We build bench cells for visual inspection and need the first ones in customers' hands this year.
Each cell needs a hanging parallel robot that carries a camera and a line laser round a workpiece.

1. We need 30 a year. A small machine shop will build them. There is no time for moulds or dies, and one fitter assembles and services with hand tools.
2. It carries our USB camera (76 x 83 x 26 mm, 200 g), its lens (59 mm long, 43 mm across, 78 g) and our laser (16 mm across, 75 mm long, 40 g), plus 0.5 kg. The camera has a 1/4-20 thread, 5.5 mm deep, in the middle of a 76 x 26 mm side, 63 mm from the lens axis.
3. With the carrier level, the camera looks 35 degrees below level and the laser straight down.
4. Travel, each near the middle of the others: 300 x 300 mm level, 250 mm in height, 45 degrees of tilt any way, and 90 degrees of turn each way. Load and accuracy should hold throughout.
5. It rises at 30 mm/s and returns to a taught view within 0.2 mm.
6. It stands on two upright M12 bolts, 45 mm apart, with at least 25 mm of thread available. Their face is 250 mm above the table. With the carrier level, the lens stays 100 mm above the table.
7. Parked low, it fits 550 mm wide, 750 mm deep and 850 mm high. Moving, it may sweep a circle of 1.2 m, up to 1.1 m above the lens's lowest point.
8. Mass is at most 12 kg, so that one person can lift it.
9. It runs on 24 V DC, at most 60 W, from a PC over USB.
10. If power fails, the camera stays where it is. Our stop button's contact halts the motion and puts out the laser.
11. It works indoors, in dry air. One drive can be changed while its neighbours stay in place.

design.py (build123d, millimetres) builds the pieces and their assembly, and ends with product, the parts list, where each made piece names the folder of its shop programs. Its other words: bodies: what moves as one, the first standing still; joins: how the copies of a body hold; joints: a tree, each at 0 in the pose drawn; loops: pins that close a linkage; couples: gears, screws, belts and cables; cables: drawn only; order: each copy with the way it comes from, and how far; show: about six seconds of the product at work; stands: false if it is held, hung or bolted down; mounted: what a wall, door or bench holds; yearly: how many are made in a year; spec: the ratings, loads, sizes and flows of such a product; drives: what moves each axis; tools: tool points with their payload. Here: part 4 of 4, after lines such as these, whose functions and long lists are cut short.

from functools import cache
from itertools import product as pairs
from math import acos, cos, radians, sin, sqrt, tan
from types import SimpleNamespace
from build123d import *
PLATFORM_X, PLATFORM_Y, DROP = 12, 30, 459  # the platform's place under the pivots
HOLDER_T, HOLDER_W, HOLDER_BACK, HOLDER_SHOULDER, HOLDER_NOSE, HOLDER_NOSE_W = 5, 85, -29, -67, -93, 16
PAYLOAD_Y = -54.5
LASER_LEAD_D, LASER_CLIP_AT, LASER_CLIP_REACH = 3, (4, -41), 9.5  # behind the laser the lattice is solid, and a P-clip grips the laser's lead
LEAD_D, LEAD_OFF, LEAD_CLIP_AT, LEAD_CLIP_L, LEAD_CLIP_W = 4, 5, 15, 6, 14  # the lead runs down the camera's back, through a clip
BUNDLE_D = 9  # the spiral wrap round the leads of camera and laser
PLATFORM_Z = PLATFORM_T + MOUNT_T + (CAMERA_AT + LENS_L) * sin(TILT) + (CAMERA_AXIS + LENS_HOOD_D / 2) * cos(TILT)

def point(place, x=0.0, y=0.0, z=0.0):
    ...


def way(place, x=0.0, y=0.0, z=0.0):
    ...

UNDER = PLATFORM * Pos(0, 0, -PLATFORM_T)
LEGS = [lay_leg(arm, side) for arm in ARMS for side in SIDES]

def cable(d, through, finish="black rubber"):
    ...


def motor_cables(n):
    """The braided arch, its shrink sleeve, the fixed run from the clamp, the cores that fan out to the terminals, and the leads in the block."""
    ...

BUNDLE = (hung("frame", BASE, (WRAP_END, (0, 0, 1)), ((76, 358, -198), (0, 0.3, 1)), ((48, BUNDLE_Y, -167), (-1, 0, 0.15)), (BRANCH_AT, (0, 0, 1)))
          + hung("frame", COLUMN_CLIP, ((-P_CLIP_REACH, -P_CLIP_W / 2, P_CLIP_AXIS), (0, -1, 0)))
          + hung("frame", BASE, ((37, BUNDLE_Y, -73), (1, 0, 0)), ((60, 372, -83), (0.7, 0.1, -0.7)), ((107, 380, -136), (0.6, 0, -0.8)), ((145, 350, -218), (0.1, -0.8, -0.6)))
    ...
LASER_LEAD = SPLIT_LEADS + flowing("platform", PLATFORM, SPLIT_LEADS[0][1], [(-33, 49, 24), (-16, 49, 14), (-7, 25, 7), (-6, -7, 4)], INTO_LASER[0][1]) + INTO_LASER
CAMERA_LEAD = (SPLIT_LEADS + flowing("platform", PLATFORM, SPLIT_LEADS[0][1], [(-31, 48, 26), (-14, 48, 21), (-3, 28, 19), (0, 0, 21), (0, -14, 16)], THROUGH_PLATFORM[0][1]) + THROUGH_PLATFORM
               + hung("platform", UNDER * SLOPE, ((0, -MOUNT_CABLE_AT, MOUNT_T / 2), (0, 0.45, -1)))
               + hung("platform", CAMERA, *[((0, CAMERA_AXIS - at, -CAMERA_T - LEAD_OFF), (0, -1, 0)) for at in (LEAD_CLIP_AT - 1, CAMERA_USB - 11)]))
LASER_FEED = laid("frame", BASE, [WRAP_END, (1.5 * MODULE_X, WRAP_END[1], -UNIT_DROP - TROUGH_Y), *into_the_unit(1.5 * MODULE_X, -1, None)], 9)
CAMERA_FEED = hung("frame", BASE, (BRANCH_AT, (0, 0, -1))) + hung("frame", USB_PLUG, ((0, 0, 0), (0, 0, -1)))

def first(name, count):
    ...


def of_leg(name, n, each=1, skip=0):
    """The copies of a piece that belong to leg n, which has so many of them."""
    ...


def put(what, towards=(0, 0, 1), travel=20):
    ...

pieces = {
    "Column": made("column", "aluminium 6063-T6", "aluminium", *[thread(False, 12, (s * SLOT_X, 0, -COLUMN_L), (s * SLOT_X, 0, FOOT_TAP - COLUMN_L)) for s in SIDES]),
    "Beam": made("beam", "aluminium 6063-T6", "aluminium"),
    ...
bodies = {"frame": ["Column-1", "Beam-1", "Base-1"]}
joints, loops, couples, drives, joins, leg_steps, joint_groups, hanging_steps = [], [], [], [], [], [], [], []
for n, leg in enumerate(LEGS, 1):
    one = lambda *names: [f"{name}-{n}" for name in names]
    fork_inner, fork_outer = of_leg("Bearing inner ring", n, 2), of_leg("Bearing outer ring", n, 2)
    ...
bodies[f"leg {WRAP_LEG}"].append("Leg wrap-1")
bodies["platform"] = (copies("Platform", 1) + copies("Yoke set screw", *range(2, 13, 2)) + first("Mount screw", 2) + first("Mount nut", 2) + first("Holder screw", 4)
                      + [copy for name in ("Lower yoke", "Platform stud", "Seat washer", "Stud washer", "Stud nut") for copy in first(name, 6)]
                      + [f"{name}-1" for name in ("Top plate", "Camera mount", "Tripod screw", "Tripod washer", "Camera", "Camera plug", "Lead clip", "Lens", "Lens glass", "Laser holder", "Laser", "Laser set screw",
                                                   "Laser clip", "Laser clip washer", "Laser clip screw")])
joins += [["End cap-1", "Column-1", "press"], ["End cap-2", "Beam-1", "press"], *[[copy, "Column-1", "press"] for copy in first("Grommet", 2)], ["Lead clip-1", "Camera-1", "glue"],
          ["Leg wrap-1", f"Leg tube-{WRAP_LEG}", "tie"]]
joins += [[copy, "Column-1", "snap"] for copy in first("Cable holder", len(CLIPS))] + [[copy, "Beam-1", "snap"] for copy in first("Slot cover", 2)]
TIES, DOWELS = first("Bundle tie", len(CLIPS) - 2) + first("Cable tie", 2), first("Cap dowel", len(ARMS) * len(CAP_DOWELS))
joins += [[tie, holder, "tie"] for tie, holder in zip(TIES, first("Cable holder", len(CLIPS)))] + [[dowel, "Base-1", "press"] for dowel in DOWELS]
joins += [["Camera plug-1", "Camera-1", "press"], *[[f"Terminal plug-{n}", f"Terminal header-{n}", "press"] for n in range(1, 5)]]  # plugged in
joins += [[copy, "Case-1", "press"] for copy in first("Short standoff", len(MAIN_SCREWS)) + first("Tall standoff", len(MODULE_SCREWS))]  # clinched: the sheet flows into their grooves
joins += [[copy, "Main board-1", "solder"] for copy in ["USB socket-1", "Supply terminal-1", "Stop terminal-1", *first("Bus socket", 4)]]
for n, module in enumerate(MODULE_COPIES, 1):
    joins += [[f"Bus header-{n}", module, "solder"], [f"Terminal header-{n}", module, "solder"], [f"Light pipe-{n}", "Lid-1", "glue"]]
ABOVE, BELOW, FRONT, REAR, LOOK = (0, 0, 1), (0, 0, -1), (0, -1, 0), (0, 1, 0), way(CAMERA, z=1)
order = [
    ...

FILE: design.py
    {"group": "platform", "steps": [
        put("Platform-1"), put(first("Seat washer", 6)), put(first("Platform stud", 6)), put(first("Stud washer", 6), BELOW), put(first("Stud nut", 6), BELOW),
        put("Laser holder-1", BELOW), put(first("Holder screw", 4)), put("Laser-1", BELOW, 30), put("Laser set screw-1", FRONT),
        put("Top plate-1"), put("@camera", BELOW), put(first("Mount screw", 2)), put(first("Mount nut", 2), BELOW, 6), put("@joint 1"), put("Yoke set screw-2", LEGS[0].out, 6)]},
    put("@platform", -LEGS[0].up), *hanging_steps,  # it rests on a block, and is hung on one leg after the other
    {"put": ["Leg wrap-1"], "in_place": "wound"}, put("P-clip-1", REAR), put("Clip washer-1", REAR), put("Clip screw-1", REAR),
    put("Laser clip-1"), put("Laser clip washer-1"), put("Laser clip screw-1"), {"put": TIES, "in_place": "tied"},
    *[put(what, -way(leg.block, 1), 10) for n, leg in enumerate(LEGS, 1) for what in (f"D-sub plug-{n}", of_leg("Jack screw", n, 2))],
    put(first("Slot cover", 2)), put("Camera lead plug-1", REAR),
]


# The platform travels 300 x 300 x 250 and tilts 45 degrees any way, each near the middle of the others.
# Homing: the screws lock themselves, and the main board keeps their step counts without power. By these the controller first lifts and levels the platform;
# then it draws the legs in to the retract switches, away from the work. Drawing in also unwinds any yaw, so if the counts are lost it is enough to jog the platform level by eye.
# The switch at full length is only a limit.
def go(seconds, x=0, y=0, rise=0, pitch=0, roll=0, yaw=0):
    place = Location((x, y, PLATFORM_Z + rise), (pitch, roll, yaw))
    return {"move": {f"leg {n}.slide": round(leg.length - (leg.pivot - point(place, *leg.seat)).length, 1) for n, leg in enumerate(LEGS, 1)}, "seconds": seconds}


# Supply: 24 V, 6.5 A from an outside adapter into the supply terminal; that is twice the rating of the quick 3.15 A fuse. A transistor in series blocks a reversed supply.
#   Motor rail, 24 V, 2 A: passes the stop terminal, where the cell's stop button breaks it, to the drivers and to module D's 5 V output converter;
#     so the button stops the legs and puts the laser out, and module D's outputs are cleared until the controller sets them anew.
#     At a release the contact closes on no current: a soft start behind it charges the rail's 710 uF with 1.3 A.
#   Logic rail, 24 V, 0.2 A: not broken by the stop. The main board and each module make their own 5 V from it, so no signal ever drives a dead chip.
# Motors 1 to 6, 0.8 A a phase: two drivers on each of the modules A, B and C; eight terminals a leg; a cable of 7 x 0.25 mm2 to the block's screw-locked D-sub plug,
#   the home board and the motor's four leads. Three of the seven feed the leg's two Hall switches and bring their signal to the module; a broken wire reads as an end, and stops the leg.
# Laser, 5 V, 60 mA: switched by module D, through the spiral-wrapped bundle. Camera: its own USB lead, through the same bundle, to the PC.
product = {
    "name": "Six-leg camera manipulator",
    "yearly": 30,
    "pieces": pieces,
    "bodies": bodies,
    "joins": joins,
    "joints": joints,
    "loops": loops,
    "couples": couples,
    "drives": drives,
    "tools": [{"on": "Laser holder-1", "at": point(UNDER, 0, PAYLOAD_Y, -HOLDER_T), "payload_kg": 0.5}],
    "cables": [*[c for n in range(len(LEGS)) for c in motor_cables(n)], cable(BUNDLE_D, BUNDLE, "black plastic"),
               cable(LASER_LEAD_D, LASER_LEAD), cable(LEAD_D, CAMERA_LEAD), cable(LASER_LEAD_D, LASER_FEED), cable(LEAD_D, CAMERA_FEED)],
    "order": order,
    "show": [go(1.3, rise=250), go(0.9, x=-150, rise=120, roll=-20), go(1.2, x=150, rise=120, roll=20), go(0.9, y=-150, rise=130, pitch=25),
             go(0.7, rise=130, pitch=45), go(0.9, rise=130, yaw=75), go(1.1, PLATFORM_X, PLATFORM_Y)],
    "stands": False,
    "mounted": ["Column-1"],  # by the two M12 in its lower end, on a stand or host machine that leaves the lens room over the work
    "spec": {"grams": 11000, "volts": 24, "watts": 60, "mates": [["Column-1", "M12"]]},
}
